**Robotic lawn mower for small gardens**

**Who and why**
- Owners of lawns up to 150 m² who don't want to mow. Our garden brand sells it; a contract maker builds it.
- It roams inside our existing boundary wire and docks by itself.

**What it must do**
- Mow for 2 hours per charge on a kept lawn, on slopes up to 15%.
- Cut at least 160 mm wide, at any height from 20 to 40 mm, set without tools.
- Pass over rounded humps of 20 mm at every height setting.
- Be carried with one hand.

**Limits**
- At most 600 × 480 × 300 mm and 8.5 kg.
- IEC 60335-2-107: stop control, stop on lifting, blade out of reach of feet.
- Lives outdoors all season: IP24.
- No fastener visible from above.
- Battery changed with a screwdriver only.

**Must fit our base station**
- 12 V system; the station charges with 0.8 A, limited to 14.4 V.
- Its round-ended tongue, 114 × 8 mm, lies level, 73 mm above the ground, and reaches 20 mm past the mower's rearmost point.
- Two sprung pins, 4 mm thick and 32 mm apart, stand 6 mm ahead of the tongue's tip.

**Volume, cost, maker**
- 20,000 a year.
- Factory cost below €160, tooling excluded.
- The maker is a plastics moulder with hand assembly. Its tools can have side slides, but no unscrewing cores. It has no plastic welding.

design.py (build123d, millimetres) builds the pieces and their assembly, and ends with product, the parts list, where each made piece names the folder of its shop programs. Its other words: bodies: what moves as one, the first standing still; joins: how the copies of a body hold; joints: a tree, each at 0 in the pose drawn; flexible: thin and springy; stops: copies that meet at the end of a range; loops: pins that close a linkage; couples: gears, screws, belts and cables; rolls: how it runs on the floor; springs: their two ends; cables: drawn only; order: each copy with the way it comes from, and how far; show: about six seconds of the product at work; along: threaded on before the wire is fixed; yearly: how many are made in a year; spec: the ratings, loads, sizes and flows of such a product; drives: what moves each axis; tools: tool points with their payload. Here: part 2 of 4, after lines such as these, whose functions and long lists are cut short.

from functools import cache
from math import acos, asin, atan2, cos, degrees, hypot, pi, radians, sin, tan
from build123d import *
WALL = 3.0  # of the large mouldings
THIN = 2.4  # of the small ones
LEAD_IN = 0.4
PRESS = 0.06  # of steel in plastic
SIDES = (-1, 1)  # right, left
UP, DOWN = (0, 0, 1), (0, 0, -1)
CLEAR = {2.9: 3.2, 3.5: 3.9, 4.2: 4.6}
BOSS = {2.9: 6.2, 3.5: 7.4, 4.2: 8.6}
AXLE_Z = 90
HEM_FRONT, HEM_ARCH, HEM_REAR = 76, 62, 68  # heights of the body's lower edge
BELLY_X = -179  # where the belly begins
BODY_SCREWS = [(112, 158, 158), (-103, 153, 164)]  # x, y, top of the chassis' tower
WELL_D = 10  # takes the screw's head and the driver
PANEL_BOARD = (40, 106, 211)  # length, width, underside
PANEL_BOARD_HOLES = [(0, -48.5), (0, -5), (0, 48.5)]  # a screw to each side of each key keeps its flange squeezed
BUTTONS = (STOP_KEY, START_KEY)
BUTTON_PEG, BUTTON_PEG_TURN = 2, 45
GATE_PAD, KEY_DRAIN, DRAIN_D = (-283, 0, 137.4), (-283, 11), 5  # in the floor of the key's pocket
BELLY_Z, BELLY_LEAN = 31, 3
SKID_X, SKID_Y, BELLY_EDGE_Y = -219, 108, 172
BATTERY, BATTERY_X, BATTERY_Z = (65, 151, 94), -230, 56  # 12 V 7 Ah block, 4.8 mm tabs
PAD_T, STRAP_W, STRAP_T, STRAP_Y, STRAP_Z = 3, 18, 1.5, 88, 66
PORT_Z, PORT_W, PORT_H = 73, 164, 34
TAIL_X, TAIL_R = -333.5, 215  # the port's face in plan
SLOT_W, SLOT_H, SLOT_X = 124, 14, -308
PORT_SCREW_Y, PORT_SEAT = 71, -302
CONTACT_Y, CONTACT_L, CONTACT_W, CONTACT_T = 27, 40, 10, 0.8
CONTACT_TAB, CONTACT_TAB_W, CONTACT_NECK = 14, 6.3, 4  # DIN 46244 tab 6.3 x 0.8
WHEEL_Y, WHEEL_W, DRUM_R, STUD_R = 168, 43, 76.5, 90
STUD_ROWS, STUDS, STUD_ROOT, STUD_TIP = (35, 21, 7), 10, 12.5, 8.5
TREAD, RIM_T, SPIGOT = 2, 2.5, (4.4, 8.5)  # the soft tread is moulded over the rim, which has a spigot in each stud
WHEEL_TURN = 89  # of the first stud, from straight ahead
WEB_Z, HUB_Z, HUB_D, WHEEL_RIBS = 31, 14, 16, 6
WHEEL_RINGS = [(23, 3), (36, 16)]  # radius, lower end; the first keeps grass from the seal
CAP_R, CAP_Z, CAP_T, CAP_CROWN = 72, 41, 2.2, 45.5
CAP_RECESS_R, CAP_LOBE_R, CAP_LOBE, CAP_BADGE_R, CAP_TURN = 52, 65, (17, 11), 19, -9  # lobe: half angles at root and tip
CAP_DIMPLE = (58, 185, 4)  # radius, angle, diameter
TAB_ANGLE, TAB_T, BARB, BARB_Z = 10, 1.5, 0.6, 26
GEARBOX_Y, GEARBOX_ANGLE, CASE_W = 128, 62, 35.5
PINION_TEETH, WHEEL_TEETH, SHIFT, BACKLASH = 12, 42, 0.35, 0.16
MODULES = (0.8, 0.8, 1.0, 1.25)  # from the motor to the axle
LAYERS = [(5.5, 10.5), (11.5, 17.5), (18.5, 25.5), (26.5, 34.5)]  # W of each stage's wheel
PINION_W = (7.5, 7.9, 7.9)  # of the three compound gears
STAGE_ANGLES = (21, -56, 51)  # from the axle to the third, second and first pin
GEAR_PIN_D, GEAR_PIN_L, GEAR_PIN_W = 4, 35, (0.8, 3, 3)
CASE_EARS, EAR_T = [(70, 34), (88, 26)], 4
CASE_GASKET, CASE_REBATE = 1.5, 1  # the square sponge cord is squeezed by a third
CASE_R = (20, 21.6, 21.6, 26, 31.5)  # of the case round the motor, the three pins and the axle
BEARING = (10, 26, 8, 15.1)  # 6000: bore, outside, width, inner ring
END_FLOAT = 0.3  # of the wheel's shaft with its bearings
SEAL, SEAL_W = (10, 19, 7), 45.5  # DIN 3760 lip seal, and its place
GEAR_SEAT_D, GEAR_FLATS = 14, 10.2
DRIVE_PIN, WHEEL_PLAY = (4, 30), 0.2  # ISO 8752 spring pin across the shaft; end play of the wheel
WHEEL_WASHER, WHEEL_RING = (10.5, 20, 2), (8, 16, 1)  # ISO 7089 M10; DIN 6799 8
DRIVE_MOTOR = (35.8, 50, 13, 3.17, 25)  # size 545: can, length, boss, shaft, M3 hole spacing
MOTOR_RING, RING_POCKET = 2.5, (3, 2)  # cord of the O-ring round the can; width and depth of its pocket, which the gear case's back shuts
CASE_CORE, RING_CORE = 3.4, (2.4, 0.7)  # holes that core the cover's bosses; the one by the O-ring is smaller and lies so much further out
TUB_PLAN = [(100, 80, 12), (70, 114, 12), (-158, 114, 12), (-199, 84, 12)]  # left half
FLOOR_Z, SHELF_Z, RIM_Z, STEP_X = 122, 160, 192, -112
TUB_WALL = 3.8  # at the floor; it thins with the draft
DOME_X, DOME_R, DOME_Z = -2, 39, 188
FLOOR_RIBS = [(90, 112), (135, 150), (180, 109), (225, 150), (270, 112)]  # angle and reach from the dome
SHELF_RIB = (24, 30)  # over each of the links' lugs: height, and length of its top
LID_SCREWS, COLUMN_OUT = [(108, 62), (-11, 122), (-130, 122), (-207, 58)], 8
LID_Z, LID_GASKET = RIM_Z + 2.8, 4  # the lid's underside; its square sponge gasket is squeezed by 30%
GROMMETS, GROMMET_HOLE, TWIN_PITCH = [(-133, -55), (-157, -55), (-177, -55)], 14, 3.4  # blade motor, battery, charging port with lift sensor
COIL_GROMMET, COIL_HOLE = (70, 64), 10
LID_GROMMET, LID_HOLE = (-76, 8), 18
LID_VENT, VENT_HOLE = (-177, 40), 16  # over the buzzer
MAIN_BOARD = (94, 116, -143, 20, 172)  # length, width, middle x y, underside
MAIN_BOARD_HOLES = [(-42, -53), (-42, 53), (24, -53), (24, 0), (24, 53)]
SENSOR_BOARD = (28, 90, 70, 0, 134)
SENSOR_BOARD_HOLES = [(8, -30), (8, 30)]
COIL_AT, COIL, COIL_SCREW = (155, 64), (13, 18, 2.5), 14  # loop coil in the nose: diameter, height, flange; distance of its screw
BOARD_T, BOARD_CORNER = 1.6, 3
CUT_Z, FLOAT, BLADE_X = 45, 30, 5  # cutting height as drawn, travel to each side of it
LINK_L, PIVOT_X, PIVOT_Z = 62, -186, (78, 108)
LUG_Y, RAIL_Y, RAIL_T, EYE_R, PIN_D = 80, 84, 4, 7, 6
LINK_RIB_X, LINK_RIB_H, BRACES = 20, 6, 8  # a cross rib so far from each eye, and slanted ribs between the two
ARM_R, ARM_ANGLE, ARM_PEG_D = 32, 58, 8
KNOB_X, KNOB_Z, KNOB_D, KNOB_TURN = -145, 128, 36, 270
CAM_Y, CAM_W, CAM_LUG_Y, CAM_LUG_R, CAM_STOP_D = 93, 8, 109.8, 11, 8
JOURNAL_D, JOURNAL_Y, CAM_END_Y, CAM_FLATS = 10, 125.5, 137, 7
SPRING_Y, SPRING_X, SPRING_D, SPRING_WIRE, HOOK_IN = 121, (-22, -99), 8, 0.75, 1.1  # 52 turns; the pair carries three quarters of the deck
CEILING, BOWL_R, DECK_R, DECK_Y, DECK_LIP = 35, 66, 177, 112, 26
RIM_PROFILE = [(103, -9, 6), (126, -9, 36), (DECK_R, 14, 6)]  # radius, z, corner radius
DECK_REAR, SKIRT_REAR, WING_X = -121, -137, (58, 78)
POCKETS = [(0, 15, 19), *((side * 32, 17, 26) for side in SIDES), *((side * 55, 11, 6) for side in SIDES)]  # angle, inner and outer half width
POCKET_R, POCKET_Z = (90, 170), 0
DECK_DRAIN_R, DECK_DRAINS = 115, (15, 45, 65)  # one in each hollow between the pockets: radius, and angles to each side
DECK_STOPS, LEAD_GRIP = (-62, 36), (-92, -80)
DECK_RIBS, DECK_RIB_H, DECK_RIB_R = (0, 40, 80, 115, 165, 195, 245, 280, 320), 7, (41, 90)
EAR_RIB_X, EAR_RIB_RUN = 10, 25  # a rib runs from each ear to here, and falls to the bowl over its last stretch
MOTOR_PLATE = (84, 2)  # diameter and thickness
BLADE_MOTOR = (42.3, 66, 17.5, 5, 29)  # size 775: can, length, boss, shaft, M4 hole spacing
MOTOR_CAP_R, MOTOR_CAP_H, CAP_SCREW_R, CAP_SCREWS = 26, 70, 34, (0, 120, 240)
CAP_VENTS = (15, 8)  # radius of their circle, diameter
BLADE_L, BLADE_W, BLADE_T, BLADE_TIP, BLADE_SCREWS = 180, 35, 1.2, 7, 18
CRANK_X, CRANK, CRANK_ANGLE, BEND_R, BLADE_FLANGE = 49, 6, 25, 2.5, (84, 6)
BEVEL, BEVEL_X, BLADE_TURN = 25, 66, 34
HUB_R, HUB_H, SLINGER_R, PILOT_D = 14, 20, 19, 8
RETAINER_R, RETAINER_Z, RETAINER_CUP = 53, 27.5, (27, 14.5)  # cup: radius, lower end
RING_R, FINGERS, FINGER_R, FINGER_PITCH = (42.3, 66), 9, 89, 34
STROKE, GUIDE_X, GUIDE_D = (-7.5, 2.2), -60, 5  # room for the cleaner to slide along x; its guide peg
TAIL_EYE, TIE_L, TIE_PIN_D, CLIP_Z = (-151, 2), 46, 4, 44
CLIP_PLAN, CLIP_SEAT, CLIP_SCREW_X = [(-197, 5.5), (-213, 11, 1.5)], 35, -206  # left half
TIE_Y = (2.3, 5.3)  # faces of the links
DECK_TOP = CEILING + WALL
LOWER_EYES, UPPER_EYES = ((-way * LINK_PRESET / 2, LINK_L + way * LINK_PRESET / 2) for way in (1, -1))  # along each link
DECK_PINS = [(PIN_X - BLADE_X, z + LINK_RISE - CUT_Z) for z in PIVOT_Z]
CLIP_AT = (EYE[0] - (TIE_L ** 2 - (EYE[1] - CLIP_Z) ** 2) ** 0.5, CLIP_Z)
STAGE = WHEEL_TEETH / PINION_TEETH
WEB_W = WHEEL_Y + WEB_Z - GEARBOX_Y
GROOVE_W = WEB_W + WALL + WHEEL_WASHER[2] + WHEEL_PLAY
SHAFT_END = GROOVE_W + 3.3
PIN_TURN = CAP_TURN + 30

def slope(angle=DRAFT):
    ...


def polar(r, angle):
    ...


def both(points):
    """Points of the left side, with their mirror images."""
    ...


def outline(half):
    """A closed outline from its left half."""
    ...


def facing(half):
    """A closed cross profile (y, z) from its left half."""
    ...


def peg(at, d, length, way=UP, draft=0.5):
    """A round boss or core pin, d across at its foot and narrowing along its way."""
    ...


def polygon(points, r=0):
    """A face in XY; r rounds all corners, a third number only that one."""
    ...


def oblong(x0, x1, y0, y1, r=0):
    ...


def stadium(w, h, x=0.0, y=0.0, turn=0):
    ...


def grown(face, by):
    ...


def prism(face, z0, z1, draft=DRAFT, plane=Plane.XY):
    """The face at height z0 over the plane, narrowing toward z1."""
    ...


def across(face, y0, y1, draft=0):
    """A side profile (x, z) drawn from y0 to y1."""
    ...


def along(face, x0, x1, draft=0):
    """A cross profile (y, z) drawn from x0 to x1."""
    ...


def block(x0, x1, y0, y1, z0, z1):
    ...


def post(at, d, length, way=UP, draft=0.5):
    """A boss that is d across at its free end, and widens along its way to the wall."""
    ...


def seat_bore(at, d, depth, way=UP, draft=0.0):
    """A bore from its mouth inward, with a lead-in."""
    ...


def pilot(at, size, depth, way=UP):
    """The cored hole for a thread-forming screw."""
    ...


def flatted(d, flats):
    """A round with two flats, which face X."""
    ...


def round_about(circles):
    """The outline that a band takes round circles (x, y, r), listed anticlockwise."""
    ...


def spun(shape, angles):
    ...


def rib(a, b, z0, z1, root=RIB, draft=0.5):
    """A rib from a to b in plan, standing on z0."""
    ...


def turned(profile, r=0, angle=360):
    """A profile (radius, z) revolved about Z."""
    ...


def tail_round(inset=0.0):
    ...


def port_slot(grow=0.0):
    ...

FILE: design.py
@cache
def make_port():
    rear = PORT_SEAT - 7
    with BuildPart() as port:
        add(along(stadium(PORT_W, PORT_H, 0, PORT_Z), rear, TAIL_X - 5, 0.5))
        add(along(stadium(PORT_W - 4, PORT_H - 4, 0, PORT_Z), rear, TAIL_X - 5, 0.5) & tail_round(THIN), mode=Mode.SUBTRACT)
        add([port_slot(THIN), *(post((PORT_SEAT, side * PORT_SCREW_Y, PORT_Z), BOSS[3.5], 30, (-1, 0, 0)) for side in SIDES)])
        add([peg((SLOT_X + 1, side * CONTACT_Y, PORT_Z), BOSS[2.9] + 0.2, 10, (1, 0, 0)) for side in SIDES])
        add(tail_round(), mode=Mode.INTERSECT)
        add(port_slot(), mode=Mode.SUBTRACT)
        add([pilot((PORT_SEAT, side * PORT_SCREW_Y, PORT_Z), 3.5, 16, (-1, 0, 0)) for side in SIDES], mode=Mode.SUBTRACT)
        add([pilot((SLOT_X, side * CONTACT_Y, PORT_Z), 2.9, 12, (1, 0, 0)) for side in SIDES], mode=Mode.SUBTRACT)
        add([block(SLOT_X - 1, SLOT_X + 4, side * (CONTACT_Y + CONTACT_L / 2 - 2.2), side * (CONTACT_Y + CONTACT_L / 2 + 0.4), PORT_Z - 3.5, PORT_Z + 3.5) for side in SIDES], mode=Mode.SUBTRACT)
    return port.part


def bent_strip(path, t, r):
    """The side profile of a strip along its middle line, bent at inner radius r."""
    points = [Vector(p) for p in path]
    normals = [Vector(UP).cross(b - a).normalized() for a, b in zip(points, points[1:])]
    faces = []
    for side in (1, -1):
        faces.append([(*tuple(p + (m + n) * (side * t / 2 / (1 + m.dot(n))))[:2], 0 if m == n else r + t * (side * m.cross(n).Z < 0)) for p, m, n in zip(points, normals[:1] + normals, normals + normals[-1:])])
    return polygon(faces[0] + faces[1][::-1])


def make_contact():
    half, t = CONTACT_L / 2, CONTACT_T
    with BuildPart() as contact:
        add(across(bent_strip([(-half, t / 2), (half - t / 2, t / 2), (half - t / 2, -CONTACT_TAB + t)], t, t), -CONTACT_W / 2, CONTACT_W / 2))
        add([block(half - CONTACT_NECK, half + 1, side * CONTACT_TAB_W / 2, side * CONTACT_W, -CONTACT_TAB, 2) for side in SIDES], mode=Mode.SUBTRACT)
        Hole(CLEAR[2.9] / 2)
    return contact.part


STRAP_PATH = facing([(STRAP_Y + 7, STRAP_Z + STRAP_T / 2), (BATTERY[1] / 2 + 2.5, STRAP_Z + STRAP_T / 2), (BATTERY[1] / 2 + 2.5, BATTERY_Z + BATTERY[2] + PAD_T + STRAP_T / 2)])


def make_strap():
    with BuildPart() as strap:
        add(along(bent_strip(STRAP_PATH, STRAP_T, STRAP_T), -STRAP_W / 2, STRAP_W / 2))
        add([peg((0, side * STRAP_Y, STRAP_Z - 1), CLEAR[4.2], 4, UP, 0) for side in SIDES], mode=Mode.SUBTRACT)
    return strap.part


PAD_PLAN = (-STRAP_W / 2, STRAP_W / 2, 8 - BATTERY[1] / 2, BATTERY[1] / 2 - 8, 3)


def make_battery_pad():
    """Drawn as cut; the strap squeezes it by a quarter, and so presses the battery onto its ribs with 120 N."""
    with BuildPart() as pad:
        extrude(oblong(*PAD_PLAN), PAD_T + 1)
    return pad.part


# ---------------------------------------------------------------- wheels
def stud_places():
    """Angle and height of each stud; the rows are staggered evenly."""
    return [(360 / STUDS * (k - row / len(STUD_ROWS)), z) for k in range(STUDS) for row, z in enumerate(STUD_ROWS)]


TABS = [CAP_TURN + 60 + 120 * k for k in range(3)]
RIM_R, RIM_W, STUD_PITCH = DRUM_R - TREAD, WHEEL_W - 1.6, 360 / STUDS / len(STUD_ROWS)
CAP_SEAT = CAP_Z - CAP_T - 0.8


def tab_sectors(profile, wider=0.0):
    """A profile revolved over each of the cap's three tabs."""
    return spun(turned(profile, angle=TAB_ANGLE + wider), [angle - (TAB_ANGLE + wider) / 2 for angle in TABS])


def on_studs(shape, r):
    return [shape.moved(Plane((*polar(r, angle), z), z_dir=(*polar(1, angle), 0)).location) for angle, z in stud_places()]


@cache
def rim_form():
    """The rim's outside with its spigots. Each sector is drafted to both sides of its own stud, where the mould parts."""
    sectors = [turned([(70, 0), (RIM_R - z * slope(0.5), 0), (RIM_R, z), (RIM_R - (RIM_W - z) * slope(0.5), RIM_W), (70, RIM_W)], angle=STUD_PITCH).rotate(Axis.Z, angle - STUD_PITCH / 2)
               for angle, z in stud_places()]
    return peg((0, 0, 0), 142, RIM_W, UP, 0).fuse(*sectors, *on_studs(peg((0, 0, 0), SPIGOT[0], SPIGOT[1] + 1, UP, 2), RIM_R - 1))


@cache
def make_wheel():
    inner, top = RIM_R - RIM_T, WEB_Z + WALL
    with BuildPart() as wheel:
        add(rim_form())
        add(turned([(0, 0), (inner, 0), (inner - 0.45, WEB_Z), (0, WEB_Z)]), mode=Mode.SUBTRACT)
        add(turned([(0, top), (CAP_R - 1.1, top), (CAP_R - 1, CAP_SEAT), (CAP_R + 0.3, CAP_SEAT), (CAP_R + 0.4, WHEEL_W), (0, WHEEL_W)]), mode=Mode.SUBTRACT)
        add([turned([(r - 1.15, WEB_Z), (r - 0.75, z), (r + 0.75, z), (r + 1.15, WEB_Z)]) for r, z in WHEEL_RINGS])
        add(post((0, 0, HUB_Z), HUB_D, WEB_Z - HUB_Z))
        add(spun(rib((HUB_D / 2 - 1, 0), (inner + 1, 0), WEB_Z, HUB_Z + 4, 2), [PIN_TURN + 360 / WHEEL_RIBS * k for k in range(WHEEL_RIBS)]))
        # The shaft's cross pin drives it in a slot, and bears on the web
        add(prism(stadium(DRIVE_PIN[1] + 7.5, DRIVE_PIN[0] + 4.6, turn=PIN_TURN), WEB_Z, HUB_Z, 0.5))
        add(prism(oblong(-DRIVE_PIN[1] / 2 - 0.7, DRIVE_PIN[1] / 2 + 0.7, -DRIVE_PIN[0] / 2 - 0.2, DRIVE_PIN[0] / 2 + 0.2, 0.5), HUB_Z, WEB_Z, 0.5).rotate(Axis.Z, PIN_TURN), mode=Mode.SUBTRACT)
        add(seat_bore((0, 0, HUB_Z), BEARING[0] + 0.15, top - HUB_Z), mode=Mode.SUBTRACT)
        # Windows for the cap's tabs, with a ledge for each barb
        add(tab_sectors([(CAP_R - 3, BARB_Z), (CAP_R + 0.25, BARB_Z), (CAP_R + 0.2, WEB_Z), (CAP_R + 0.3, CAP_SEAT), (CAP_R - 3.1, CAP_SEAT)], 0.6), mode=Mode.SUBTRACT)
        add(spun(turned([(0, 0), (CAP_R + 1.35, 0), (CAP_R + 1.05, BARB_Z), (0, BARB_Z)]) & prism(oblong(CAP_R - 4, CAP_R + 4, -7.6, 7.6), 0, BARB_Z), TABS), mode=Mode.SUBTRACT)
    return wheel.part


@cache
def make_tread():
    stud = turned([(0, -1.5), (STUD_ROOT / 2, -1.5), (STUD_ROOT / 2, 0), (STUD_TIP / 2, STUD_R - DRUM_R, 1.5), (0, STUD_R - DRUM_R)])
    crown = WHEEL_W / 2 * slope(0.5)
    with BuildPart() as tread:
        add(turned([(CAP_R + 0.4, 0), (DRUM_R - crown, 0), (DRUM_R, WHEEL_W / 2), (DRUM_R - crown, WHEEL_W, 2), (CAP_R + 0.4, WHEEL_W)]))
        add(on_studs(stud, DRUM_R))
        add(rim_form(), mode=Mode.SUBTRACT)
    return tread.part


def cap_recess(grow):
    """The three-lobed recess of the cap, with sloping sides."""
    r, lobe = CAP_RECESS_R + grow, CAP_LOBE_R + grow
    corners = [(r, -60), (r, -CAP_LOBE[0] - grow), (lobe, -CAP_LOBE[1] - grow), (lobe, 0), (lobe, CAP_LOBE[1] + grow), (r, CAP_LOBE[0] + grow), (r, 60), (r, 120 - CAP_LOBE[0] - grow)]
    edges = []
    for k in range(3):
        p = [polar(radius, angle + CAP_TURN + 120 * k) for radius, angle in corners]
        edges += [Edge.make_line(p[1], p[2]), Edge.make_three_point_arc(*p[2:5]), Edge.make_line(p[4], p[5]), Edge.make_three_point_arc(*p[5:8])]
    return Wire(edges)


def cap_form(drop=0.0):
    """The cap's face as a solid that runs on below it; drop: that far under the face."""
    crown, edge = (0, CAP_CROWN - drop), (CAP_R - 3, CAP_Z - drop)
    arc = Edge.make_tangent_arc(crown, (1, 0), edge)
    corners = [edge, (edge[0], 30), (0, 30), crown]
    dome = Face(Wire([arc, *(Edge.make_line(a, b) for a, b in zip(corners, corners[1:]))]))
    if not drop:  # a groove round the badge
        dome = dome.cut(polygon([(CAP_BADGE_R + side * w, CAP_CROWN + z) for side, w, z in ((-1, 0.4, -1), (1, 0.4, -1), (1, 0.8, 1), (-1, 0.8, 1))])).faces()[0]
    with BuildPart() as form:
        add(turned([(0, 20), (CAP_R - drop, 20), (CAP_R - drop - 0.3, WHEEL_W + 0.8 - drop, 0 if drop else 1.4), (0, CAP_CROWN + 2 - drop)]))
        add(Solid.make_loft([cap_recess(drop * 0.4 + grow).moved(Pos(0, 0, z - drop)) for grow, z in ((-1, CAP_Z - 1), (2, CAP_CROWN + 3))], ruled=True), mode=Mode.SUBTRACT)
        add(Solid.revolve(dome.moved(Plane.XZ.location), 360, Axis.Z))
    return form.part


@cache
def make_wheel_cap():
    seat, hook = CAP_SEAT, BARB_Z - 0.2
    tab = [(CAP_R - TAB_T - 0.4, seat), (CAP_R - TAB_T, hook - 4), (CAP_R - 0.6, hook - 4), (CAP_R + BARB + 0.2, hook - 0.6), (CAP_R + BARB + 0.2, hook), (CAP_R - 0.2, hook), (CAP_R - 0.3, seat)]
    with BuildPart() as cap:
        add(cap_form())
        add(block(-80, 80, -80, 80, 0, seat), mode=Mode.SUBTRACT)
        add(cap_form(CAP_T), mode=Mode.SUBTRACT)
        add(tab_sectors(tab))
        add(peg((*polar(*CAP_DIMPLE[:2]), WHEEL_W + 0.8), CAP_DIMPLE[2], 2, UP, -20), mode=Mode.SUBTRACT)
    return cap.part


# ---------------------------------------------------------------- gearmotor
def gear_axes():
    """U and V of the motor, the three pins and the axle."""
    spans = [m * (PINION_TEETH + WHEEL_TEETH) / 2 for m in MODULES]
    axes = [Vector()]
    for span, angle in zip(spans[::-1], STAGE_ANGLES):
        axes.append(axes[-1] + Vector(polar(span, angle)))
    axes.append(Vector(axes[-1].X + (spans[0] ** 2 - axes[-1].Y ** 2) ** 0.5, 0))
    return [(p.X, p.Y) for p in axes[::-1]]


AXES = gear_axes()
COVER_SCREWS = [(AXES[k][0] + polar(CASE_R[k] + 1.2, a)[0], AXES[k][1] + polar(CASE_R[k] + 1.2, a)[1]) for k, a in ((0, 0), (2, -85), (3, 85), (4, 135), (4, 225))]


def gear_turns():
    """The turn of each shaft, from the motor to the axle, that puts its teeth in the next one's gaps."""
    turns = [WHEEL_TURN - GEARBOX_ANGLE]
    for driver, driven in list(zip(AXES, AXES[1:]))[::-1]:
        line = degrees(atan2(driver[1] - driven[1], driver[0] - driven[0]))
        turns.append(line + 180 + (line - turns[-1]) * STAGE + 180 / PINION_TEETH)
    return turns[::-1]


def root_radius(module, teeth, shift):
    return module * (teeth / 2 + shift - 1.25)


@cache
def teeth_face(module, teeth, shift):
    """Involute teeth of 20 degrees, the first on +X."""
    pitch, root, tip = module * teeth / 2, root_radius(module, teeth, shift), module * (teeth / 2 + shift + 1)
    base = pitch * cos(radians(20))

    def involute(r):
        return tan(acos(min(base / r, 1))) - acos(min(base / r, 1))

    def half(r):
        return degrees(module * (pi / 2 + 2 * shift * tan(radians(20)) - BACKLASH / 2) / (2 * pitch) + involute(pitch) - involute(r))

    start = max(root, base)
    flank = [start, (start + tip) / 2, tip]
    edges = []
    for k in range(teeth):
        at, next_at = 360 / teeth * k, 360 / teeth * (k + 1)
        rise, fall = ([polar(r, at + side * half(r)) for r in flank] for side in SIDES)
        feet = [polar(root, at + half(root)), polar(root, next_at - half(root))]
        edges += [Edge.make_three_point_arc(*rise), Edge.make_line(rise[-1], fall[-1]), Edge.make_three_point_arc(*fall[::-1]), Edge.make_line(*feet)]
        if start > root:
            edges += [Edge.make_line(fall[0], feet[0]), Edge.make_line(feet[1], polar(start, next_at - half(start)))]
    return Face(Wire(edges))


def gear_hollow(stage, hub_r):
    """Cores a wheel out from the motor's side, down to its web."""
    low, high = LAYERS[stage]
    rim = root_radius(MODULES[stage], WHEEL_TEETH, -SHIFT) - 2.2
    return turned([(hub_r, low), (hub_r + 0.2, high - THIN), (rim - 0.2, high - THIN), (rim, low)])


def compound_gear(stage):
    low, high = LAYERS[stage]
    top = high + PINION_W[stage]
    with BuildPart() as gear:
        add(prism(teeth_face(MODULES[stage], WHEEL_TEETH, -SHIFT), low, high, 0))
        add(gear_hollow(stage, 4), mode=Mode.SUBTRACT)
        add(prism(teeth_face(MODULES[stage + 1], PINION_TEETH, SHIFT), high, top, 0))
        add(peg((0, 0, 0), GEAR_PIN_D + 0.15, CASE_W, UP, 0), mode=Mode.SUBTRACT)
    return gear.part


def make_first_gear():
    return compound_gear(0)


def make_second_gear():
    return compound_gear(1)


def make_third_gear():
    return compound_gear(2)


def make_output_gear():
    low, high = LAYERS[-1]
    with BuildPart() as gear:
        add(prism(teeth_face(MODULES[-1], WHEEL_TEETH, -SHIFT), low, high, 0))
        add(gear_hollow(3, GEAR_SEAT_D / 2 + 2.8).cut(*spun(rib((7, 0), (24, 0), high, low + 1, 1.8), range(0, 360, 60))), mode=Mode.SUBTRACT)
        add(peg((0, 0, high), GEAR_SEAT_D - 0.2, CASE_W - 0.3 - high, UP, 0))  # two pads face the bearing's inner ring
        add(prism(flatted(GEAR_SEAT_D + 0.1, GEAR_FLATS + 0.1), low, CASE_W, 0), mode=Mode.SUBTRACT)
    return gear.part


PINION_Z, PINION_BORE = (LAYERS[0][0] - 0.5, LAYERS[0][1] + 0.5), 3.15


def make_pinion():
    with BuildPart() as pinion:
        add(prism(teeth_face(MODULES[0], PINION_TEETH, SHIFT), *PINION_Z, 0))
        Hole(PINION_BORE / 2)
    return pinion.part


SHAFT_STEPS = [(BEARING[0], THIN + 1, THIN + 0.6 + BEARING[2]), (GEAR_SEAT_D, THIN + 0.6 + BEARING[2], CASE_W), (BEARING[0], CASE_W, SHAFT_END)]  # d, from, to
RELIEF = (9.6, 1.1)  # diameter and width, at each bearing's shoulder
DRIVE_PIN_W, RING_GROOVE, CENTRE_HOLE = WEB_W - DRIVE_PIN[0] / 2, 1.1, 3


def make_wheel_shaft():
    with BuildPart() as shaft:
        add([peg((0, 0, low), d, high - low, UP, 0) for d, low, high in SHAFT_STEPS])
        chamfer([shaft.edges().filter_by(GeomType.CIRCLE).sort_by(Axis.Z)[k] for k in (0, -1)], 0.5)
        add([tube(RELIEF[0], BEARING[0] + 1, z, z + RELIEF[1]) for z in (SHAFT_STEPS[0][2] - RELIEF[1], CASE_W)], mode=Mode.SUBTRACT)
        add(tube(WHEEL_RING[0], BEARING[0] + 1, GROOVE_W, GROOVE_W + RING_GROOVE), mode=Mode.SUBTRACT)
        add([block(side * GEAR_FLATS / 2, side * 10, -10, 10, LAYERS[-1][0], CASE_W) for side in SIDES], mode=Mode.SUBTRACT)
        add(peg((-10, 0, DRIVE_PIN_W), DRIVE_PIN[0], 20, (1, 0, 0), 0).rotate(Axis.Z, PIN_TURN), mode=Mode.SUBTRACT)
        add(turned([(0, SHAFT_END), (CENTRE_HOLE / 2, SHAFT_END), (0, SHAFT_END - CENTRE_HOLE / 2)]), mode=Mode.SUBTRACT)
    return shaft.part


def case_plan(grow=0.0):
    return round_about([(*AXES[k], CASE_R[k] + grow) for k in (4, 2, 0, 1, 3)])


@cache
def make_gear_case():
    _, outside, width, _ = BEARING
    mouth = SHAFT_STEPS[0][2]
    cores = [(COVER_SCREWS[0][0] + RING_CORE[1], 0, RING_CORE[0]), *((u, v, CASE_CORE) for u, v in COVER_SCREWS[1:])]
    with BuildPart() as case:
        add(prism(case_plan(CASE_W * slope(0.5)), 0, CASE_W, 0.5))
        add([post((u, v, CASE_W), BOSS[2.9] + 0.6, CASE_W, DOWN) for u, v in COVER_SCREWS])
        add([prism(stadium(20, 10, u, side * (v - 5), 90), 0, EAR_T, 0.5) for u, v in CASE_EARS for side in SIDES])
        add([prism(case_plan(-THIN), CASE_W, THIN, 0.5), prism(case_plan(CASE_GASKET - THIN), CASE_W, CASE_W - CASE_REBATE, 0)], mode=Mode.SUBTRACT)
        add(peg((0, 0, THIN), outside + 5, width + 0.6))
        add([post((*at, low - 0.3), 7, low - 0.3 - THIN, DOWN) for at, (low, _) in zip(AXES[1:4], LAYERS)])
        add([seat_bore((0, 0, mouth), outside - PRESS, width, DOWN), peg((0, 0, mouth), outside - 5, width + 1, DOWN, 0)], mode=Mode.SUBTRACT)
        add([peg((*at, w), GEAR_PIN_D - PRESS / 2, CASE_W, UP, 0) for at, w in zip(AXES[1:4], GEAR_PIN_W)], mode=Mode.SUBTRACT)
        add([pilot((u, v, CASE_W), 2.9, 18, DOWN) for u, v in COVER_SCREWS], mode=Mode.SUBTRACT)
        add([peg((u, v, 0), d, CASE_W - 20) for u, v, d in cores], mode=Mode.SUBTRACT)
        add([peg((u, v, 0), CLEAR[3.5], EAR_T + 1, UP, 0) for u, v in both(CASE_EARS)], mode=Mode.SUBTRACT)
        add([peg((AXES[0][0], v, 0), d, 4, UP, 0) for v, d in ((0, DRIVE_MOTOR[2] + 0.1), (DRIVE_MOTOR[4] / 2, 3.4), (-DRIVE_MOTOR[4] / 2, 3.4))], mode=Mode.SUBTRACT)
    return case.part


@cache
def make_gear_cover():
    _, outside, width, _ = BEARING
    top, pin_ends = CASE_W + THIN, [(*at, w + GEAR_PIN_L + 0.3) for at, w in zip(AXES[1:4], GEAR_PIN_W)]
    tops = [high + width + 0.3 for (_, high), width in zip(LAYERS, PINION_W)]
    with BuildPart() as cover:
        add(prism(case_plan(), CASE_W, top, 0))
        add([peg((u, v, CASE_W), BOSS[2.9] + 0.6, THIN, UP, 0) for u, v in COVER_SCREWS])
        add(prism(case_plan(-THIN - 0.15), CASE_W, CASE_W - 2, 0).cut(prism(case_plan(-THIN - 1.4), CASE_W, CASE_W - 3, 0)))
        add(turned([(0, top), (outside / 2 + 2.7, top), (outside / 2 + 2.5, SEAL_W + 1), (SEAL[1] / 2 + 2.6, SEAL_W + 1), (SEAL[1] / 2 + 2.5, SEAL_W + SEAL[2]), (0, SEAL_W + SEAL[2])]))
        add([post((*at, z), 7, CASE_W - z) for at, z in zip(AXES[1:4], tops)])
        add([peg((u, v, top), 8, end + 1.8 - top, UP, 0) for u, v, end in pin_ends[1:]])
        add([post(at, GEAR_PIN_D + 0.02, 30, DOWN, 0.6) for at in pin_ends], mode=Mode.SUBTRACT)
        add([seat_bore((0, 0, CASE_W), outside - PRESS, width + END_FLOAT), peg((0, 0, CASE_W), 16.5, 20, UP, 0), seat_bore((0, 0, SEAL_W + SEAL[2]), SEAL[1] - 0.2, SEAL[2], DOWN)], mode=Mode.SUBTRACT)
        add([peg((u, v, CASE_W), CLEAR[2.9], 4, UP, 0) for u, v in COVER_SCREWS], mode=Mode.SUBTRACT)
    return cover.part


def make_case_gasket():
    inner, low = -THIN - 0.08, CASE_W - CASE_REBATE
    with BuildPart() as gasket:
        add(prism(case_plan(inner + CASE_GASKET).cut(case_plan(inner)).face(), low, low + CASE_GASKET, 0))
    return gasket.part


def gearbox_place(side):
    """One gearmotor serves both sides, turned over about the line from axle to motor."""
    u, w = polar(1, GEARBOX_ANGLE)
    return Plane((0, side * GEARBOX_Y, AXLE_Z), x_dir=(u, 0, w), z_dir=(0, side, 0)).location


def in_gearbox(side, u, v, w=0.0):
    return tuple((gearbox_place(side) * Pos(u, v, w)).position)


# ---------------------------------------------------------------- chassis
def tub_plan(grow=0.0):
    return grown(polygon(outline(TUB_PLAN)), grow)


def under_floor(lift=0.0):
    """All that lies below the tub's floor, which steps up to a shelf over the links."""
    return across(polygon([(-300, 0), (-300, SHELF_Z + lift), (STEP_X - 2.5 + lift, SHELF_Z + lift), (STEP_X + lift, FLOOR_Z + lift), (300, FLOOR_Z + lift), (300, 0)]), -300, 300)


def dome(grow=0.0):
    return turned([(0, FLOOR_Z - 1), (DOME_R + grow, FLOOR_Z - 1), (DOME_R - 1.2 + grow, DOME_Z + grow, 4 + grow), (0, DOME_Z + grow)]).moved(Pos(DOME_X, 0, 0))


def tower(x, y, top, grow=0.0):
    """The hollow of a screw tower, or what lies that far round it."""
    return post((x, y, top - WALL + grow * WALL / THIN), WELL_D + 2 * grow, top - WALL + grow * WALL / THIN - FLOOR_Z, DOWN)


def column_foot(x):
    return FLOOR_Z if x > STEP_X else SHELF_Z


def lid_column(x, y, grow=0.0):
    """The hollow under a lid screw's boss, or what lies that far round it."""
    return peg((x, y, column_foot(x)), 5.4 + 2 * grow, (LID_Z if grow else RIM_Z - 15) - column_foot(x))


def to_wall(x, y, reach):
    """A point that far from a lid screw toward the tub's wall."""
    return (x, y - reach * (y > 0) + reach * (y < 0)) if abs(y) > TUB_PLAN[1][1] else (x - reach * (x > 0) + reach * (x < 0), y)


def shelf_rib(side):
    """It keeps the shelf from bending where the deck's overhang turns a lug."""
    (high, top), y, rear, foot = SHELF_RIB, side * RAIL_Y, TUB_PLAN[-1][0] + TUB_WALL, SHELF_Z + WALL
    side_view = polygon([(rear, foot), (STEP_X, foot), (PIVOT_X + top, foot + high), (PIVOT_X, foot + high)])
    return rib((rear, y), (STEP_X + 1, y), foot - 1, foot + high + 1, THIN) & across(side_view, -100, 100)


def board_holes(board, holes):
    return [(board[2] + x, board[3] + y, board[4]) for x, y in holes]


TUB_TOP = (RIM_Z - FLOOR_Z) * slope(0.5)  # what each face of the wall has lost at the rim

@cache
def make_chassis():
    wall_y, can = TUB_PLAN[1][1], DRIVE_MOTOR[0]
    boards = board_holes(MAIN_BOARD, MAIN_BOARD_HOLES) + board_holes(SENSOR_BOARD, SENSOR_BOARD_HOLES)
    ring_r, ring_depth = can / 2 + RING_POCKET[0], RING_POCKET[1]
    motor_bore = turned([(0, -1), (ring_r + 0.1, -1), (ring_r, ring_depth), (can / 2 + 0.6, ring_depth), (can / 2 + 0.4, 25), (0, 25)])
    with BuildPart() as chassis:
        add(prism(tub_plan(), FLOOR_Z, RIM_Z, 0.5))
        add(under_floor(), mode=Mode.SUBTRACT)
        add([part for x, y in both(LID_SCREWS) for part in (lid_column(x, y, 1.8), rib((x, y), to_wall(x, y, COLUMN_OUT + 2), column_foot(x), RIM_Z - 3, 2.4))])
        # Outriggers with towers carry the body
        for (x, y, top), root in zip(both(BODY_SCREWS), both([(84, 92), (BODY_SCREWS[1][0], wall_y - 2)])):
            add(prism(round_about([(*root, 8), (x, y, 8)]), FLOOR_Z, FLOOR_Z + WALL, 0))
            add([tower(x, y, top, THIN), rib(root, (x, y), FLOOR_Z + 1, FLOOR_Z + 26, 2.4)])
        # Two arms hold the loop coils out in the nose, far from the motors
        for x, y in both([COIL_AT]):
            add(prism(round_about([(TUB_PLAN[0][0] - 4, y * 0.8, 8), (x, y, COIL[0] / 2 + 4)]), FLOOR_Z, FLOOR_Z + WALL, 0))
            add([post((x - COIL_SCREW, y, FLOOR_Z + 11), BOSS[2.9], 10, DOWN), rib((TUB_PLAN[0][0] - 3, y * 0.8), (x - COIL_SCREW, y), FLOOR_Z + 1, FLOOR_Z + 10, 2.4)])
            add([peg((x, y, FLOOR_Z), COIL[0] + 0.3, WALL, UP, 0), pilot((x - COIL_SCREW, y, FLOOR_Z), 2.9, 9)], mode=Mode.SUBTRACT)
        for side in SIDES:
            inward = (0, -side, 0)
            add(peg(in_gearbox(side, *AXES[0]), can + 8.4, GEARBOX_Y - wall_y + 2, inward, -0.5))
            add([peg(in_gearbox(side, u, v), BOSS[3.5], GEARBOX_Y - wall_y + 2.5, inward, -0.5) for u, v in both(CASE_EARS)])
            add([rib(ear, AXES[0], wall_y - GEARBOX_Y - 1.5, 0, 5).moved(gearbox_place(side)) for ear in both(CASE_EARS[1:])])
        add(prism(tub_plan(-TUB_WALL + TUB_TOP), RIM_Z + 5, FLOOR_Z, 0.5).cut(under_floor(WALL)), mode=Mode.SUBTRACT)
        add(dome(THIN).cut(under_floor()))
        add([rib(polar(DOME_R + 1, angle), polar(reach, angle), FLOOR_Z + 1, FLOOR_Z + 12, 2).moved(Pos(DOME_X, 0, 0)) for angle, reach in FLOOR_RIBS])
        add([post(at, BOSS[2.9], 10, DOWN) for at in boards])
        add([shelf_rib(side) for side in SIDES])
        # Lugs for the links and the cam hang from the shelf
        for side in SIDES:
            lug = [(LUG_Y - 0.3, SHELF_Z), (LUG_Y + 0.45, PIVOT_Z[0] - 9), (LUG_Y + 3.2, PIVOT_Z[0] - 9), (LUG_Y + 3.95, SHELF_Z)]
            add(along(polygon([(side * y, z) for y, z in lug]), PIVOT_X - 12, PIVOT_X + 12) & across(round_about([(PIVOT_X, PIVOT_Z[0], 8.5), (PIVOT_X, SHELF_Z + 8, 10)]), -100, 100))
            add([along(polygon([(side * y, z) for y, z in ((LUG_Y + 2, SHELF_Z), (LUG_Y + 2, PIVOT_Z[1] + 8), (LUG_Y - 14, SHELF_Z))]), PIVOT_X + k - 1.3, PIVOT_X + k + 1.3)
                 & rib((PIVOT_X + k, side * 50), (PIVOT_X + k, side * 90), SHELF_Z, PIVOT_Z[1], 2.4) for k in (-7, 7)])
        add(along(polygon([(CAM_LUG_Y - 0.3, SHELF_Z), (CAM_LUG_Y + 0.15, KNOB_Z - 12), (CAM_LUG_Y + 3.5, KNOB_Z - 12), (CAM_LUG_Y + 3.95, SHELF_Z)]), KNOB_X - 13, KNOB_X + 13)
            & across(round_about([(KNOB_X, KNOB_Z, CAM_LUG_R - 0.15), (KNOB_X, SHELF_Z + 12, CAM_LUG_R + 0.3)]), 90, 120))
        add([dome(), *(tower(*at) for at in both(BODY_SCREWS)), *(lid_column(x, y) for x, y in both(LID_SCREWS))], mode=Mode.SUBTRACT)
        add([peg((x, y, z - 5), CLEAR[4.2], 8, UP, 0) for x, y, z in both(BODY_SCREWS)], mode=Mode.SUBTRACT)
        add([pilot((x, y, RIM_Z + 3), 3.5, 19, DOWN) for x, y in both(LID_SCREWS)], mode=Mode.SUBTRACT)
        add([pilot(at, 2.9, 9.5, DOWN) for at in boards], mode=Mode.SUBTRACT)
        add([peg((x, y, SHELF_Z - 1), GROMMET_HOLE, 5, UP, 0) for x, y in GROMMETS], mode=Mode.SUBTRACT)
        add([peg((x, y, FLOOR_Z - 1), COIL_HOLE, 5, UP, 0) for x, y in both([COIL_GROMMET])], mode=Mode.SUBTRACT)
        add([peg((SPRING_X[1], side * SPRING_Y, FLOOR_Z - 1), 3, 4.5, UP, 0) for side in SIDES], mode=Mode.SUBTRACT)
        add(peg((KNOB_X, CAM_LUG_Y + 5, KNOB_Z), JOURNAL_D + 0.4, 10, (0, -1, 0)), mode=Mode.SUBTRACT)
        for side in SIDES:
            inward = (0, -side, 0)
            add(motor_bore.moved(Plane(in_gearbox(side, *AXES[0]), x_dir=(1, 0, 0), z_dir=inward).location), mode=Mode.SUBTRACT)
            add([pilot(in_gearbox(side, u, v), 3.5, 14, inward) for u, v in both(CASE_EARS)], mode=Mode.SUBTRACT)
            add([peg((PIVOT_X, side * RAIL_Y, z), PIN_D + 0.3, 9, inward) for z in PIVOT_Z], mode=Mode.SUBTRACT)
    return chassis.part


RIM_OUT, RIM_IN = -TUB_TOP, -TUB_WALL + TUB_TOP  # the faces of the tub's rim, from its plan


def tub_ring(inner, outer, z0, z1, draft=0):
    return prism(tub_plan(outer), z0, z1, draft).cut(prism(tub_plan(inner + abs(z1 - z0) * slope(draft)), z1, z0, draft))


@cache
def make_lid():
    top, holes = LID_Z + THIN, [(LID_GROMMET, LID_HOLE), (LID_VENT, VENT_HOLE)]
    with BuildPart() as lid:
        add(prism(tub_plan(RIM_OUT + 3.4), LID_Z, top, 0))
        add([*(prism(round_about([(x, y, 4.5), (*to_wall(x, y, COLUMN_OUT), 6)]), LID_Z, top, 0) for x, y in both(LID_SCREWS)), *(peg((*at, LID_Z), d + 6, WALL, UP, 0) for at, d in holes)])
        # The gasket lies between two lips
        add([tub_ring(RIM_OUT + 1.6, RIM_OUT + 3.4, LID_Z, RIM_Z - 2, 0.5), tub_ring(RIM_IN - 2.1, RIM_IN - 0.3, LID_Z, RIM_Z - 2, 0.5)])
        add([rib((x, -108), (x, 108), LID_Z, LID_Z - 4.5) for x in (-135, -60, 55)])
        add([peg((x, y, LID_Z - 1), CLEAR[3.5], 5, UP, 0) for x, y in both(LID_SCREWS)], mode=Mode.SUBTRACT)
        add([peg((*at, LID_Z - 1), d, 5, UP, 0) for at, d in holes], mode=Mode.SUBTRACT)
    return lid.part


def make_lid_gasket():
    with BuildPart() as gasket:
        add(tub_ring(RIM_IN - 0.3, RIM_IN - 0.3 + LID_GASKET, LID_Z, LID_Z - LID_GASKET))
    return gasket.part


BUTTON_HOLES = [(u, y + v) for y, d, _ in BUTTONS for u, v in (polar(side * (d / 2 + 0.2), BUTTON_PEG_TURN) for side in SIDES)]


def bare_board(length, width, holes, peg_holes=()):
    with BuildPart() as board:
        with BuildSketch():
            RectangleRounded(length, width, BOARD_CORNER)
            with Locations(*holes):
                Circle(CLEAR[2.9] / 2, mode=Mode.SUBTRACT)
            for at in peg_holes:
                with Locations(at):
                    Circle(BUTTON_PEG / 2, mode=Mode.SUBTRACT)
        extrude(amount=BOARD_T)
    return board.part


def make_main_board():
    return bare_board(*MAIN_BOARD[:2], MAIN_BOARD_HOLES)


def make_sensor_board():
    return bare_board(*SENSOR_BOARD[:2], SENSOR_BOARD_HOLES)


def make_panel_board():
    return bare_board(*PANEL_BOARD[:2], PANEL_BOARD_HOLES, BUTTON_HOLES)


# ---------------------------------------------------------------- deck
def deck_section(inset=0.0):
    """Half of the deck's section, solid above its underside; inset: that far inside it."""
    (lip, low, lip_r), (heel, _, heel_r), (edge, knee, edge_r) = RIM_PROFILE
    return polygon([(0, 60 + inset), (0, CEILING + inset), (lip - 3 + inset, CEILING + inset, lip - 3 - BOWL_R + inset), (lip + inset, low + inset, lip_r - inset),
                    (heel - 0.3 * inset, low + inset, heel_r - inset), (edge - inset, knee + 0.5 * inset, edge_r - inset), (edge + 1.5 - inset, 60 + inset)])


@cache
def deck_form(inset=0.0):
    """The deck as a solid that runs on above its top and behind its rear edge."""
    section = deck_section(inset)
    left = along(section, -150 - inset, 0)
    plan = polygon(outline([(-160, DECK_Y + 1), (WING_X[0], DECK_Y + 1, 8), (WING_X[1], 150, 8), (WING_X[1] + 10, 200), (200, 200)]))
    with BuildPart() as form:
        add([Solid.revolve(section.moved(Plane.YZ.location), 180, Axis((0, 0, 0), DOWN)), left, left.mirror(Plane.XZ)])
        add(prism(grown(plan, -inset), 70, -12, 0.8), mode=Mode.INTERSECT)
        # The skirts rise toward the rear
        add(across(polygon([(-160, 2 + inset), (40, -9.5 + inset), (40, -30), (-160, -30)]), -130, 130), mode=Mode.SUBTRACT)
        for angle, *halves in POCKETS:
            pocket = polygon(outline([(r, half + inset) for r, half in zip(POCKET_R, halves)]))
            add(prism(pocket, -12, POCKET_Z + inset, 25).rotate(Axis.Z, angle), mode=Mode.SUBTRACT)
    return form.part


def above_deck(drop=0.0):
    """All that lies over the deck's side walls, and over its lower lip in front."""
    return across(polygon([(-200, DECK_LIP - drop), (DECK_REAR, DECK_LIP - drop), (DECK_REAR + 30, DECK_TOP - drop), (WING_X[0], DECK_TOP - drop), (WING_X[0] + 50, DECK_LIP - drop), (240, DECK_LIP - drop), (240, 130), (-200, 130)]), -240, 240)


def bowl_zone():
    """The bowl keeps its height where the walls are lower."""
    return prism(polygon(outline([(-160, 98), (99, 98, 97)])), 0, 70, 0)


def deck_ear(side):
    x, high = DECK_PINS[1]
    foot = CEILING - 6
    plate = [(LUG_Y - 0.25, foot - 1), (LUG_Y + 0.3, high + 9), (LUG_Y + 3.3, high + 9), (LUG_Y + 3.85, foot - 1)]
    profile = polygon([(x - 8.5, foot, 7), (DECK_REAR + 0.5, foot), (DECK_REAR + 0.5, foot + 4.5), (x + 29, foot + 4.5), (x + 5, high + 8, 7.5), (x - 8, high + 8, 7.5)])
    return along(polygon([(side * y, z) for y, z in plate]), x - 10, x + 30) & across(profile, -100, 100)


def ear_rib(side):
    """It carries the deck's overhang from the bowl's dome back into the ear."""
    y, top, rear = side * (LUG_Y + 1.8), DECK_TOP + DECK_RIB_H, DECK_REAR + 5
    side_view = polygon([(rear, 10), (EAR_RIB_X, 10), (EAR_RIB_X, DECK_TOP - 5), (EAR_RIB_X - EAR_RIB_RUN, top), (rear, top)])
    return rib((rear - 1, y), (EAR_RIB_X + 1, y), 20, top + 1, 2.8) & across(side_view, -100, 100)


def deck_rib():
    """It stiffens the bowl round the motor's plate."""
    (inner, outer), top = DECK_RIB_R, DECK_TOP + DECK_RIB_H
    side_view = polygon([(inner, 10), (outer, 10), (outer, DECK_TOP - 11), (BOWL_R, top), (inner + 0.6, top)])
    return rib((inner - 1, 0), (outer + 1, 0), 20, top + 1, 2.3) & across(side_view, -5, 5)


@cache
def make_deck():
    hook = SPRING_X[0] - BLADE_X
    with BuildPart() as deck:
        add(deck_form())
        add(deck_form(WALL), mode=Mode.SUBTRACT)
        add([above_deck().cut(bowl_zone()), block(-200, DECK_REAR, -101, 101, -20, 70), block(-200, SKIRT_REAR, -130, 130, -20, 70)], mode=Mode.SUBTRACT)
        add([deck_ear(side) for side in SIDES])
        add([r & deck_form(WALL / 2) for r in (*spun(deck_rib(), DECK_RIBS), *(ear_rib(side) for side in SIDES))])
        add([prism(polygon([(hook - 4, side * (DECK_Y - 1)), (hook - 4, side * (SPRING_Y + 4), 3), (hook + 6, side * (SPRING_Y + 4), 3), (hook + 18, side * (DECK_Y - 1))]), CEILING, DECK_TOP, 0) for side in SIDES])
        add([post((x, y, FLOOR_Z - CUT_Z - FLOAT), 8, FLOOR_Z - CUT_Z - FLOAT - DECK_TOP, DOWN) for x, y in both([DECK_STOPS])])
        add([rib(*((x, side * 3.15) for x in LEAD_GRIP), DECK_TOP, DECK_TOP + 5, 1.8) for side in SIDES])
        add([peg((x, y, FLOOR_Z - CUT_Z - FLOAT), 4, FLOOR_Z - CUT_Z - FLOAT - DECK_TOP, DOWN) for x, y in both([DECK_STOPS])], mode=Mode.SUBTRACT)
        holes = [(0, 0, BLADE_MOTOR[0] + 0.5), *((*polar(CAP_SCREW_R, a), CLEAR[3.5]) for a in CAP_SCREWS), *((hook, side * SPRING_Y, 3) for side in SIDES)]
        add([peg((x, y, CEILING - 1), d, WALL + 2, UP, 0) for x, y, d in holes], mode=Mode.SUBTRACT)
        add([peg((x, y, RIM_PROFILE[0][1] - 1), DRAIN_D, WALL + 2, UP, 0) for x, y in both([polar(DECK_DRAIN_R, a) for a in DECK_DRAINS])], mode=Mode.SUBTRACT)
        add(prism(stadium(GUIDE_D + 0.4 + STROKE[1] - STROKE[0], GUIDE_D + 0.4, GUIDE_X + sum(STROKE) / 2), CEILING - 1, DECK_TOP + 1, 0), mode=Mode.SUBTRACT)
        add([peg((x, side * RAIL_Y, z), PIN_D + 0.3, 9, (0, -side, 0)) for x, z in DECK_PINS for side in SIDES], mode=Mode.SUBTRACT)
    return deck.part


PLATE_HOLES = [(0, 0, BLADE_MOTOR[2] + 0.1), *((0, side * BLADE_MOTOR[4] / 2, 4.5) for side in SIDES), *((*polar(CAP_SCREW_R, a), CLEAR[3.5]) for a in CAP_SCREWS)]


def make_motor_plate():
    """The blade motor is screwed to it, metal on metal; it spreads the motor's load and heat."""
    with BuildPart() as plate:
        with BuildSketch():
            Circle(MOTOR_PLATE[0] / 2)
            for x, y, d in PLATE_HOLES:
                with Locations((x, y)):
                    Circle(d / 2, mode=Mode.SUBTRACT)
        extrude(amount=MOTOR_PLATE[1])
    return plate.part


def motor_cap_room(grow=0.0):
    """The room under the motor's cap, with a tunnel for its lead and two for its cooling air."""
    top = DECK_TOP + MOTOR_CAP_H + grow
    tunnels = [along(polygon(facing([(half + grow, DECK_TOP - 1), (half - 0.5 + grow, DECK_TOP + 6 + grow, 3 + grow)])), -CAP_SCREW_R - 7 + (3.6 if grow else 0), -20).rotate(Axis.Z, angle)
               for angle, half in zip(CAP_SCREWS, (4, 9, 9))]
    return turned([(0, DECK_TOP - 1), (MOTOR_CAP_R + 1.3 + grow, DECK_TOP - 1), (MOTOR_CAP_R + grow, top, 3 + grow), (0, top)]).fuse(*tunnels)


def make_motor_cap():
    with BuildPart() as cap:
        add([motor_cap_room(2), peg((0, 0, DECK_TOP), 2 * CAP_SCREW_R + 10, THIN, UP, 0)])
        add([motor_cap_room(), block(-60, 60, -60, 60, 0, DECK_TOP)], mode=Mode.SUBTRACT)
        add([peg((*polar(CAP_SCREW_R, a), DECK_TOP), CLEAR[3.5], 3, UP, 0) for a in CAP_SCREWS], mode=Mode.SUBTRACT)
        # The warm air leaves by the crown, which the chassis' dome keeps dry
        add([peg((*polar(CAP_VENTS[0], a), DECK_TOP + MOTOR_CAP_H - 1), CAP_VENTS[1], 4, UP, 0) for a in range(0, 360, 60)], mode=Mode.SUBTRACT)
    return cap.part


def retainer_form(inset=0.0):
    """The yellow moulding as a solid that runs on up through the deck."""
    cup_r, low = RETAINER_CUP
    return turned([(0, low + inset), (cup_r - inset, low + inset, 3 - inset), (cup_r + 1 - inset, low + 6 + inset), (cup_r + 12 - inset, low + 6 + inset, 2.6 - inset), (cup_r + 13 - inset, RETAINER_Z + inset),
                   (RETAINER_R + inset, RETAINER_Z + inset), (RETAINER_R + inset, CEILING + 5), (0, CEILING + 5)])


@cache
def make_retainer():
    (cup_r, low), top = RETAINER_CUP, CEILING - MOTOR_PLATE[1]
    with BuildPart() as retainer:
        add(retainer_form())
        add(retainer_form(THIN).cut(*(post((*polar(CAP_SCREW_R, a), top), BOSS[3.5], 20, DOWN) for a in CAP_SCREWS)), mode=Mode.SUBTRACT)
        add([block(-60, 60, -60, 60, top, 60), peg((0, 0, low - 1), 2 * HUB_R + 3, 5, UP, 0)], mode=Mode.SUBTRACT)
        add(turned([(RING_R[0] - 2.4, RETAINER_Z + 1), (RING_R[0] - 0.25, RETAINER_Z + 1), (RING_R[0] - 0.3, top), (RING_R[0] - 2.3, top)]))
        add(rib((0, cup_r + 4), (0, RETAINER_R - 6), RETAINER_Z + 1, low + 3, 3).cut(retainer_form(THIN / 2)).rotate(Axis.Z, 10))
        add(spun(block(cup_r + 17, cup_r + 21, -4, 4, RETAINER_Z - 1, RETAINER_Z + THIN + 1), (55, 145)), mode=Mode.SUBTRACT)
        add([pilot((*polar(CAP_SCREW_R, a), top), 3.5, 11, DOWN) for a in CAP_SCREWS], mode=Mode.SUBTRACT)
    return retainer.part


RING_Z = RETAINER_Z + THIN


def cleaner_dish(low, high):
    """A layer that follows the bowl, from low to high over the cleaner's underside."""
    r = RIM_PROFILE[0][0] - 3 - BOWL_R - (CEILING - RING_Z)
    return turned([(0, RING_Z + low), (BOWL_R + r + low, RING_Z + low, r + low), (BOWL_R + r + low, -10), (BOWL_R + r + high, -10), (BOWL_R + r + high, RING_Z + high, r + high), (0, RING_Z + high)])


def tail_layer(low, high):
    x, z = TAIL_EYE
    return across(polygon([(-40, RING_Z + low), (-88, RING_Z + low, 60), (x - 3, z - 3 + 1.1 * low), (x - 3, z - 3 + 1.1 * high), (-88 - 0.2 * high, RING_Z + high, 60 + high), (-40, RING_Z + high)]), -50, 50)


def tail_plan():
    return polygon(outline([(-50, 34), (TAIL_EYE[0] + 14, 8, 10), (TAIL_EYE[0] + 6, 2), (TAIL_EYE[0], 2)]))


@cache
def make_cleaner():
    inner, outer = RING_R
    angles = [FINGER_PITCH * (k - FINGERS // 2) for k in range(FINGERS)]
    star = [p for a in angles for p in ((*polar(outer - 3, a - FINGER_PITCH * 0.3), 5), (*polar(FINGER_R, a - 3.5), 1), (*polar(FINGER_R, a + 3.5), 1), (*polar(outer - 3, a + FINGER_PITCH * 0.3), 5))]
    x, z = TAIL_EYE
    with BuildPart() as cleaner:
        add(cleaner_dish(0, WALL) & prism(polygon([*star, (-outer + 1, 18), (-outer + 1, -18)]), 0, 40, 0))
        add(tail_layer(0, WALL) & prism(tail_plan(), -10, 40, 0))
        add(peg((x, -2, z), 9, 4, (0, 1, 0), 0))
        add(rib((x + 7, 0), (-104, 0), RING_Z, z - 8, 2.6) & tail_layer(-4, 1))  # the tail's spine
        # As the deck floats, the tie slides the ring to and fro in the bowl. A peg keeps it straight, and pads keep it off the bowl
        add(peg((GUIDE_X, 0, RING_Z + 1), GUIDE_D, DECK_TOP - RING_Z - 1.5))
        add([peg((*polar(outer - 10, a), RING_Z + 1), 4, CEILING - RING_Z - 1.2, UP, 0) for a in (0, 90, 150, 210, 270)])
        add([prism(stadium(2 * inner + STROKE[1] - STROKE[0], 2 * inner, -sum(STROKE) / 2), 0, 40, 0), prism(polygon(outline([(-70, 17), (-100, 10)]), 2), 0, 40, 0), peg((x, -3, z), TIE_PIN_D + 0.3, 6, (0, 1, 0), 0)], mode=Mode.SUBTRACT)
    return cleaner.part


def make_tie_link():
    with BuildPart() as link:
        with BuildSketch():
            with Locations((TIE_L / 2, 0)):
                SlotCenterToCenter(TIE_L, 9)
                SlotOverall(TIE_L - 14, 3.4, mode=Mode.SUBTRACT)
            with Locations((0, 0), (TIE_L, 0)):
                Circle((TIE_PIN_D - PRESS) / 2, mode=Mode.SUBTRACT)
        extrude(amount=TIE_Y[1] - TIE_Y[0])
    return link.part


def make_tie_clip():
    """One screw holds it on the belly, and two cheeks keep it straight; undone, it frees the belly for the battery."""
    (x, z), low = CLIP_AT, CLIP_SEAT - WALL
    (front, _), (rear, half, _) = CLIP_PLAN
    facet = [(SKID_X + 0.2, BELLY_Z), (BELLY_X + 0.2, HEM_REAR), (SKID_X, HEM_REAR)]
    with BuildPart() as clip:
        add(prism(polygon(outline(CLIP_PLAN)), low, CLIP_SEAT, 0))
        add([rib((rear + 1, side * (half - 1.8)), (front - 4, side * 5.7), CLIP_SEAT - 1, z + 4, 2).cut(across(polygon(facet), -20, 20)) for side in SIDES])
        add(across(polygon([(front - 4.5, low), (front + 2, low), (x + 4.4, z - 1.5), (x + 4.4, z), (x - 4.4, z)]), -2, 2))
        add(peg((x, -2, z), 8.8, 4, (0, 1, 0), 0))
        add([peg((CLIP_SCREW_X, 0, low), CLEAR[3.5], WALL, UP, 0), peg((x, -3, z), TIE_PIN_D + 0.3, 6, (0, 1, 0), 0)], mode=Mode.SUBTRACT)
    return clip.part


CRANK_RUN = CRANK / slope(CRANK_ANGLE)
BLADE_PLAN = [(CRANK_X + 4, BLADE_W / 2), (BLADE_L / 2, BLADE_TIP / 2)]  # the taper toward each point


def blade_edges():
    """Each cutting edge from end to end, with the metal on its left."""
    (x0, y0), (x1, y1) = BLADE_PLAN
    a, b = ((x, y0 + (y1 - y0) * (x - x0) / (x1 - x0)) for x in (BEVEL_X, x1 + 3))
    return [edge for s in SIDES for edge in ([(s * b[0], s * b[1]), (s * a[0], s * a[1])], [(s * a[0], -s * a[1]), (s * b[0], -s * b[1])])]


def make_blade():
    t, (length, height) = BLADE_T, BLADE_FLANGE
    path = facing([(BLADE_L / 2, t / 2), (CRANK_X + CRANK_RUN, t / 2), (CRANK_X, CRANK + t / 2)])
    rim = BLADE_W / 2 + BEND_R + t / 2
    with BuildPart() as blade:
        add(across(bent_strip(path, t, BEND_R), -BLADE_W / 2, BLADE_W / 2))
        add(prism(polygon(outline([(-x, y) for x, y in BLADE_PLAN[::-1]] + BLADE_PLAN)), -1, 10, 0), mode=Mode.INTERSECT)
        add(along(bent_strip(facing([(rim, CRANK + height), (rim, CRANK + t / 2)]), t, BEND_R), -length / 2, length / 2))
        with Locations(*((side * BLADE_SCREWS / 2, 0) for side in SIDES)):
            Hole(2.25)
        Hole(PILOT_D / 2 + 0.05)
        for a, b in blade_edges():
            edge = Plane((*a, 0), x_dir=(b[0] - a[0], b[1] - a[1], 0), z_dir=UP)
            add(along(polygon([(-1, -slope(BEVEL)), (4, 4 * slope(BEVEL)), (-1, 4 * slope(BEVEL))]), 0, hypot(b[0] - a[0], b[1] - a[1])).moved(edge.location), mode=Mode.SUBTRACT)
    return blade.part


HUB_TAP = (4, 3.3, 11, 14)  # M4: drill, depth of the thread and of the hole
HUB_BORE = (BLADE_MOTOR[3] - 0.02, 12.8, 4.8, 15.5)  # reamed for a press fit and its depth, drilled and its depth; the shaft's end stops on the step
END_SCREW = (3, 16, 3.4, 10)  # M3 into the shaft's end: length, clearance hole, depth of the shaft's thread
HUB_PROFILE = [(PILOT_D / 2, -2), (PILOT_D / 2, 0), (HUB_R, 0), (HUB_R, HUB_H - 2), (SLINGER_R, HUB_H - 2), (SLINGER_R, HUB_H)]


def make_blade_hub():
    """Its press fit drives the blade and slips when it strikes a stone; the end screw keeps it on the shaft."""
    size, drill, thread, depth = HUB_TAP
    reamed, seat, drilled, deep = HUB_BORE
    tapped = turned([(0, 0), (size / 2, 0), (size / 2, thread), (drill / 2, thread), (drill / 2, depth), (0, depth + 0.3 * drill)])
    with BuildPart() as hub:
        add(turned([(0, -2), *HUB_PROFILE, (0, HUB_H)]))
        add(seat_bore((0, 0, HUB_H), reamed, seat, DOWN), mode=Mode.SUBTRACT)
        add(turned([(0, HUB_H), (drilled / 2, HUB_H), (drilled / 2, HUB_H - deep), (0, HUB_H - deep - 0.3 * drilled)]), mode=Mode.SUBTRACT)
        add([tapped.moved(Pos(side * BLADE_SCREWS / 2, 0, 0)) for side in SIDES], mode=Mode.SUBTRACT)
        Hole(END_SCREW[2] / 2)
    return hub.part


# ---------------------------------------------------------------- linkage and height setting
def rail_slab(side, height):
    """A rail's cross section, drafted to both sides of its middle plane."""
    section = [(RAIL_Y + height * slope(0.5), height), (RAIL_Y, 0), (RAIL_Y + 0.1, -10), (RAIL_Y + RAIL_T - 0.1, -10), (RAIL_Y + RAIL_T, 0), (RAIL_Y + RAIL_T - height * slope(0.5), height)]
    return along(polygon([(side * y, z) for y, z in section]), -10, LINK_L + 10)


def link(eyes, web):
    """Two rails with an eye at each end, and a ribbed web between them; its slanted ribs keep it from twisting."""
    ribs = (LINK_RIB_X, LINK_L - LINK_RIB_X)
    zigzag = [(ribs[k % 2], RAIL_Y * (2 * k / BRACES - 1)) for k in range(BRACES + 1)]
    with BuildPart() as piece:
        add([rail_slab(side, 10) & across(round_about([(x, 0, EYE_R) for x in eyes]), -100, 100) for side in SIDES])
        add(prism(polygon(outline(web)), -THIN / 2, THIN / 2, 0))
        add([rib((x, -RAIL_Y - 1), (x, RAIL_Y + 1), 0, LINK_RIB_H, 2) for x in ribs])
        add([rib(a, b, 0, LINK_RIB_H) for a, b in zip(zigzag, zigzag[1:])])
        add([peg((x, -100, 0), PIN_D - PRESS, 200, (0, 1, 0), 0).cut(block(-10, 80, -RAIL_Y + 1, RAIL_Y - 1, -9, 9)) for x in eyes], mode=Mode.SUBTRACT)
    return piece.part


def make_lower_link():
    return link(LOWER_EYES, [(10, LUG_Y - 6, 2), (15, LUG_Y - 6), (15, RAIL_Y + 1), (LINK_L - 15, RAIL_Y + 1), (LINK_L - 15, LUG_Y - 6), (LINK_L + 3, LUG_Y - 6, 2)])


def make_upper_link():
    x, z = polar(ARM_R, ARM_ANGLE)
    with BuildPart() as piece:
        add(link(UPPER_EYES, [(16, RAIL_Y + 1), (LINK_L - 16, RAIL_Y + 1)]))
        # The arm's peg rests on the cam
        add(rail_slab(1, 40) & across(round_about([(x, 0, 6.5), (24, 0, 5), (x, z, 6)]), 0, 100))
        add(peg((x, CAM_Y + CAM_W - 1, z), ARM_PEG_D - 0.1, CAM_Y + CAM_W - RAIL_Y - 3, (0, -1, 0), -0.5))
        add(peg((x, CAM_Y + CAM_W, z), 3.6, CAM_Y + CAM_W - RAIL_Y - 2, (0, -1, 0)), mode=Mode.SUBTRACT)
    return piece.part


def clevis_pin(size, ring):
    """Its head on z = 0, with a groove for an E-clip."""
    (d, length, grip, head, high), (groove, _, t) = size, ring
    with BuildPart() as pin:
        add(turned([(0, high), (head / 2, high, high / 4), (head / 2, 0), (d / 2, 0), (d / 2, LEAD_IN - length), (d / 2 - LEAD_IN, -length), (0, -length)]))
        add(tube(groove, d + 1, -grip - t - 0.05, -grip), mode=Mode.SUBTRACT)
    return pin.part
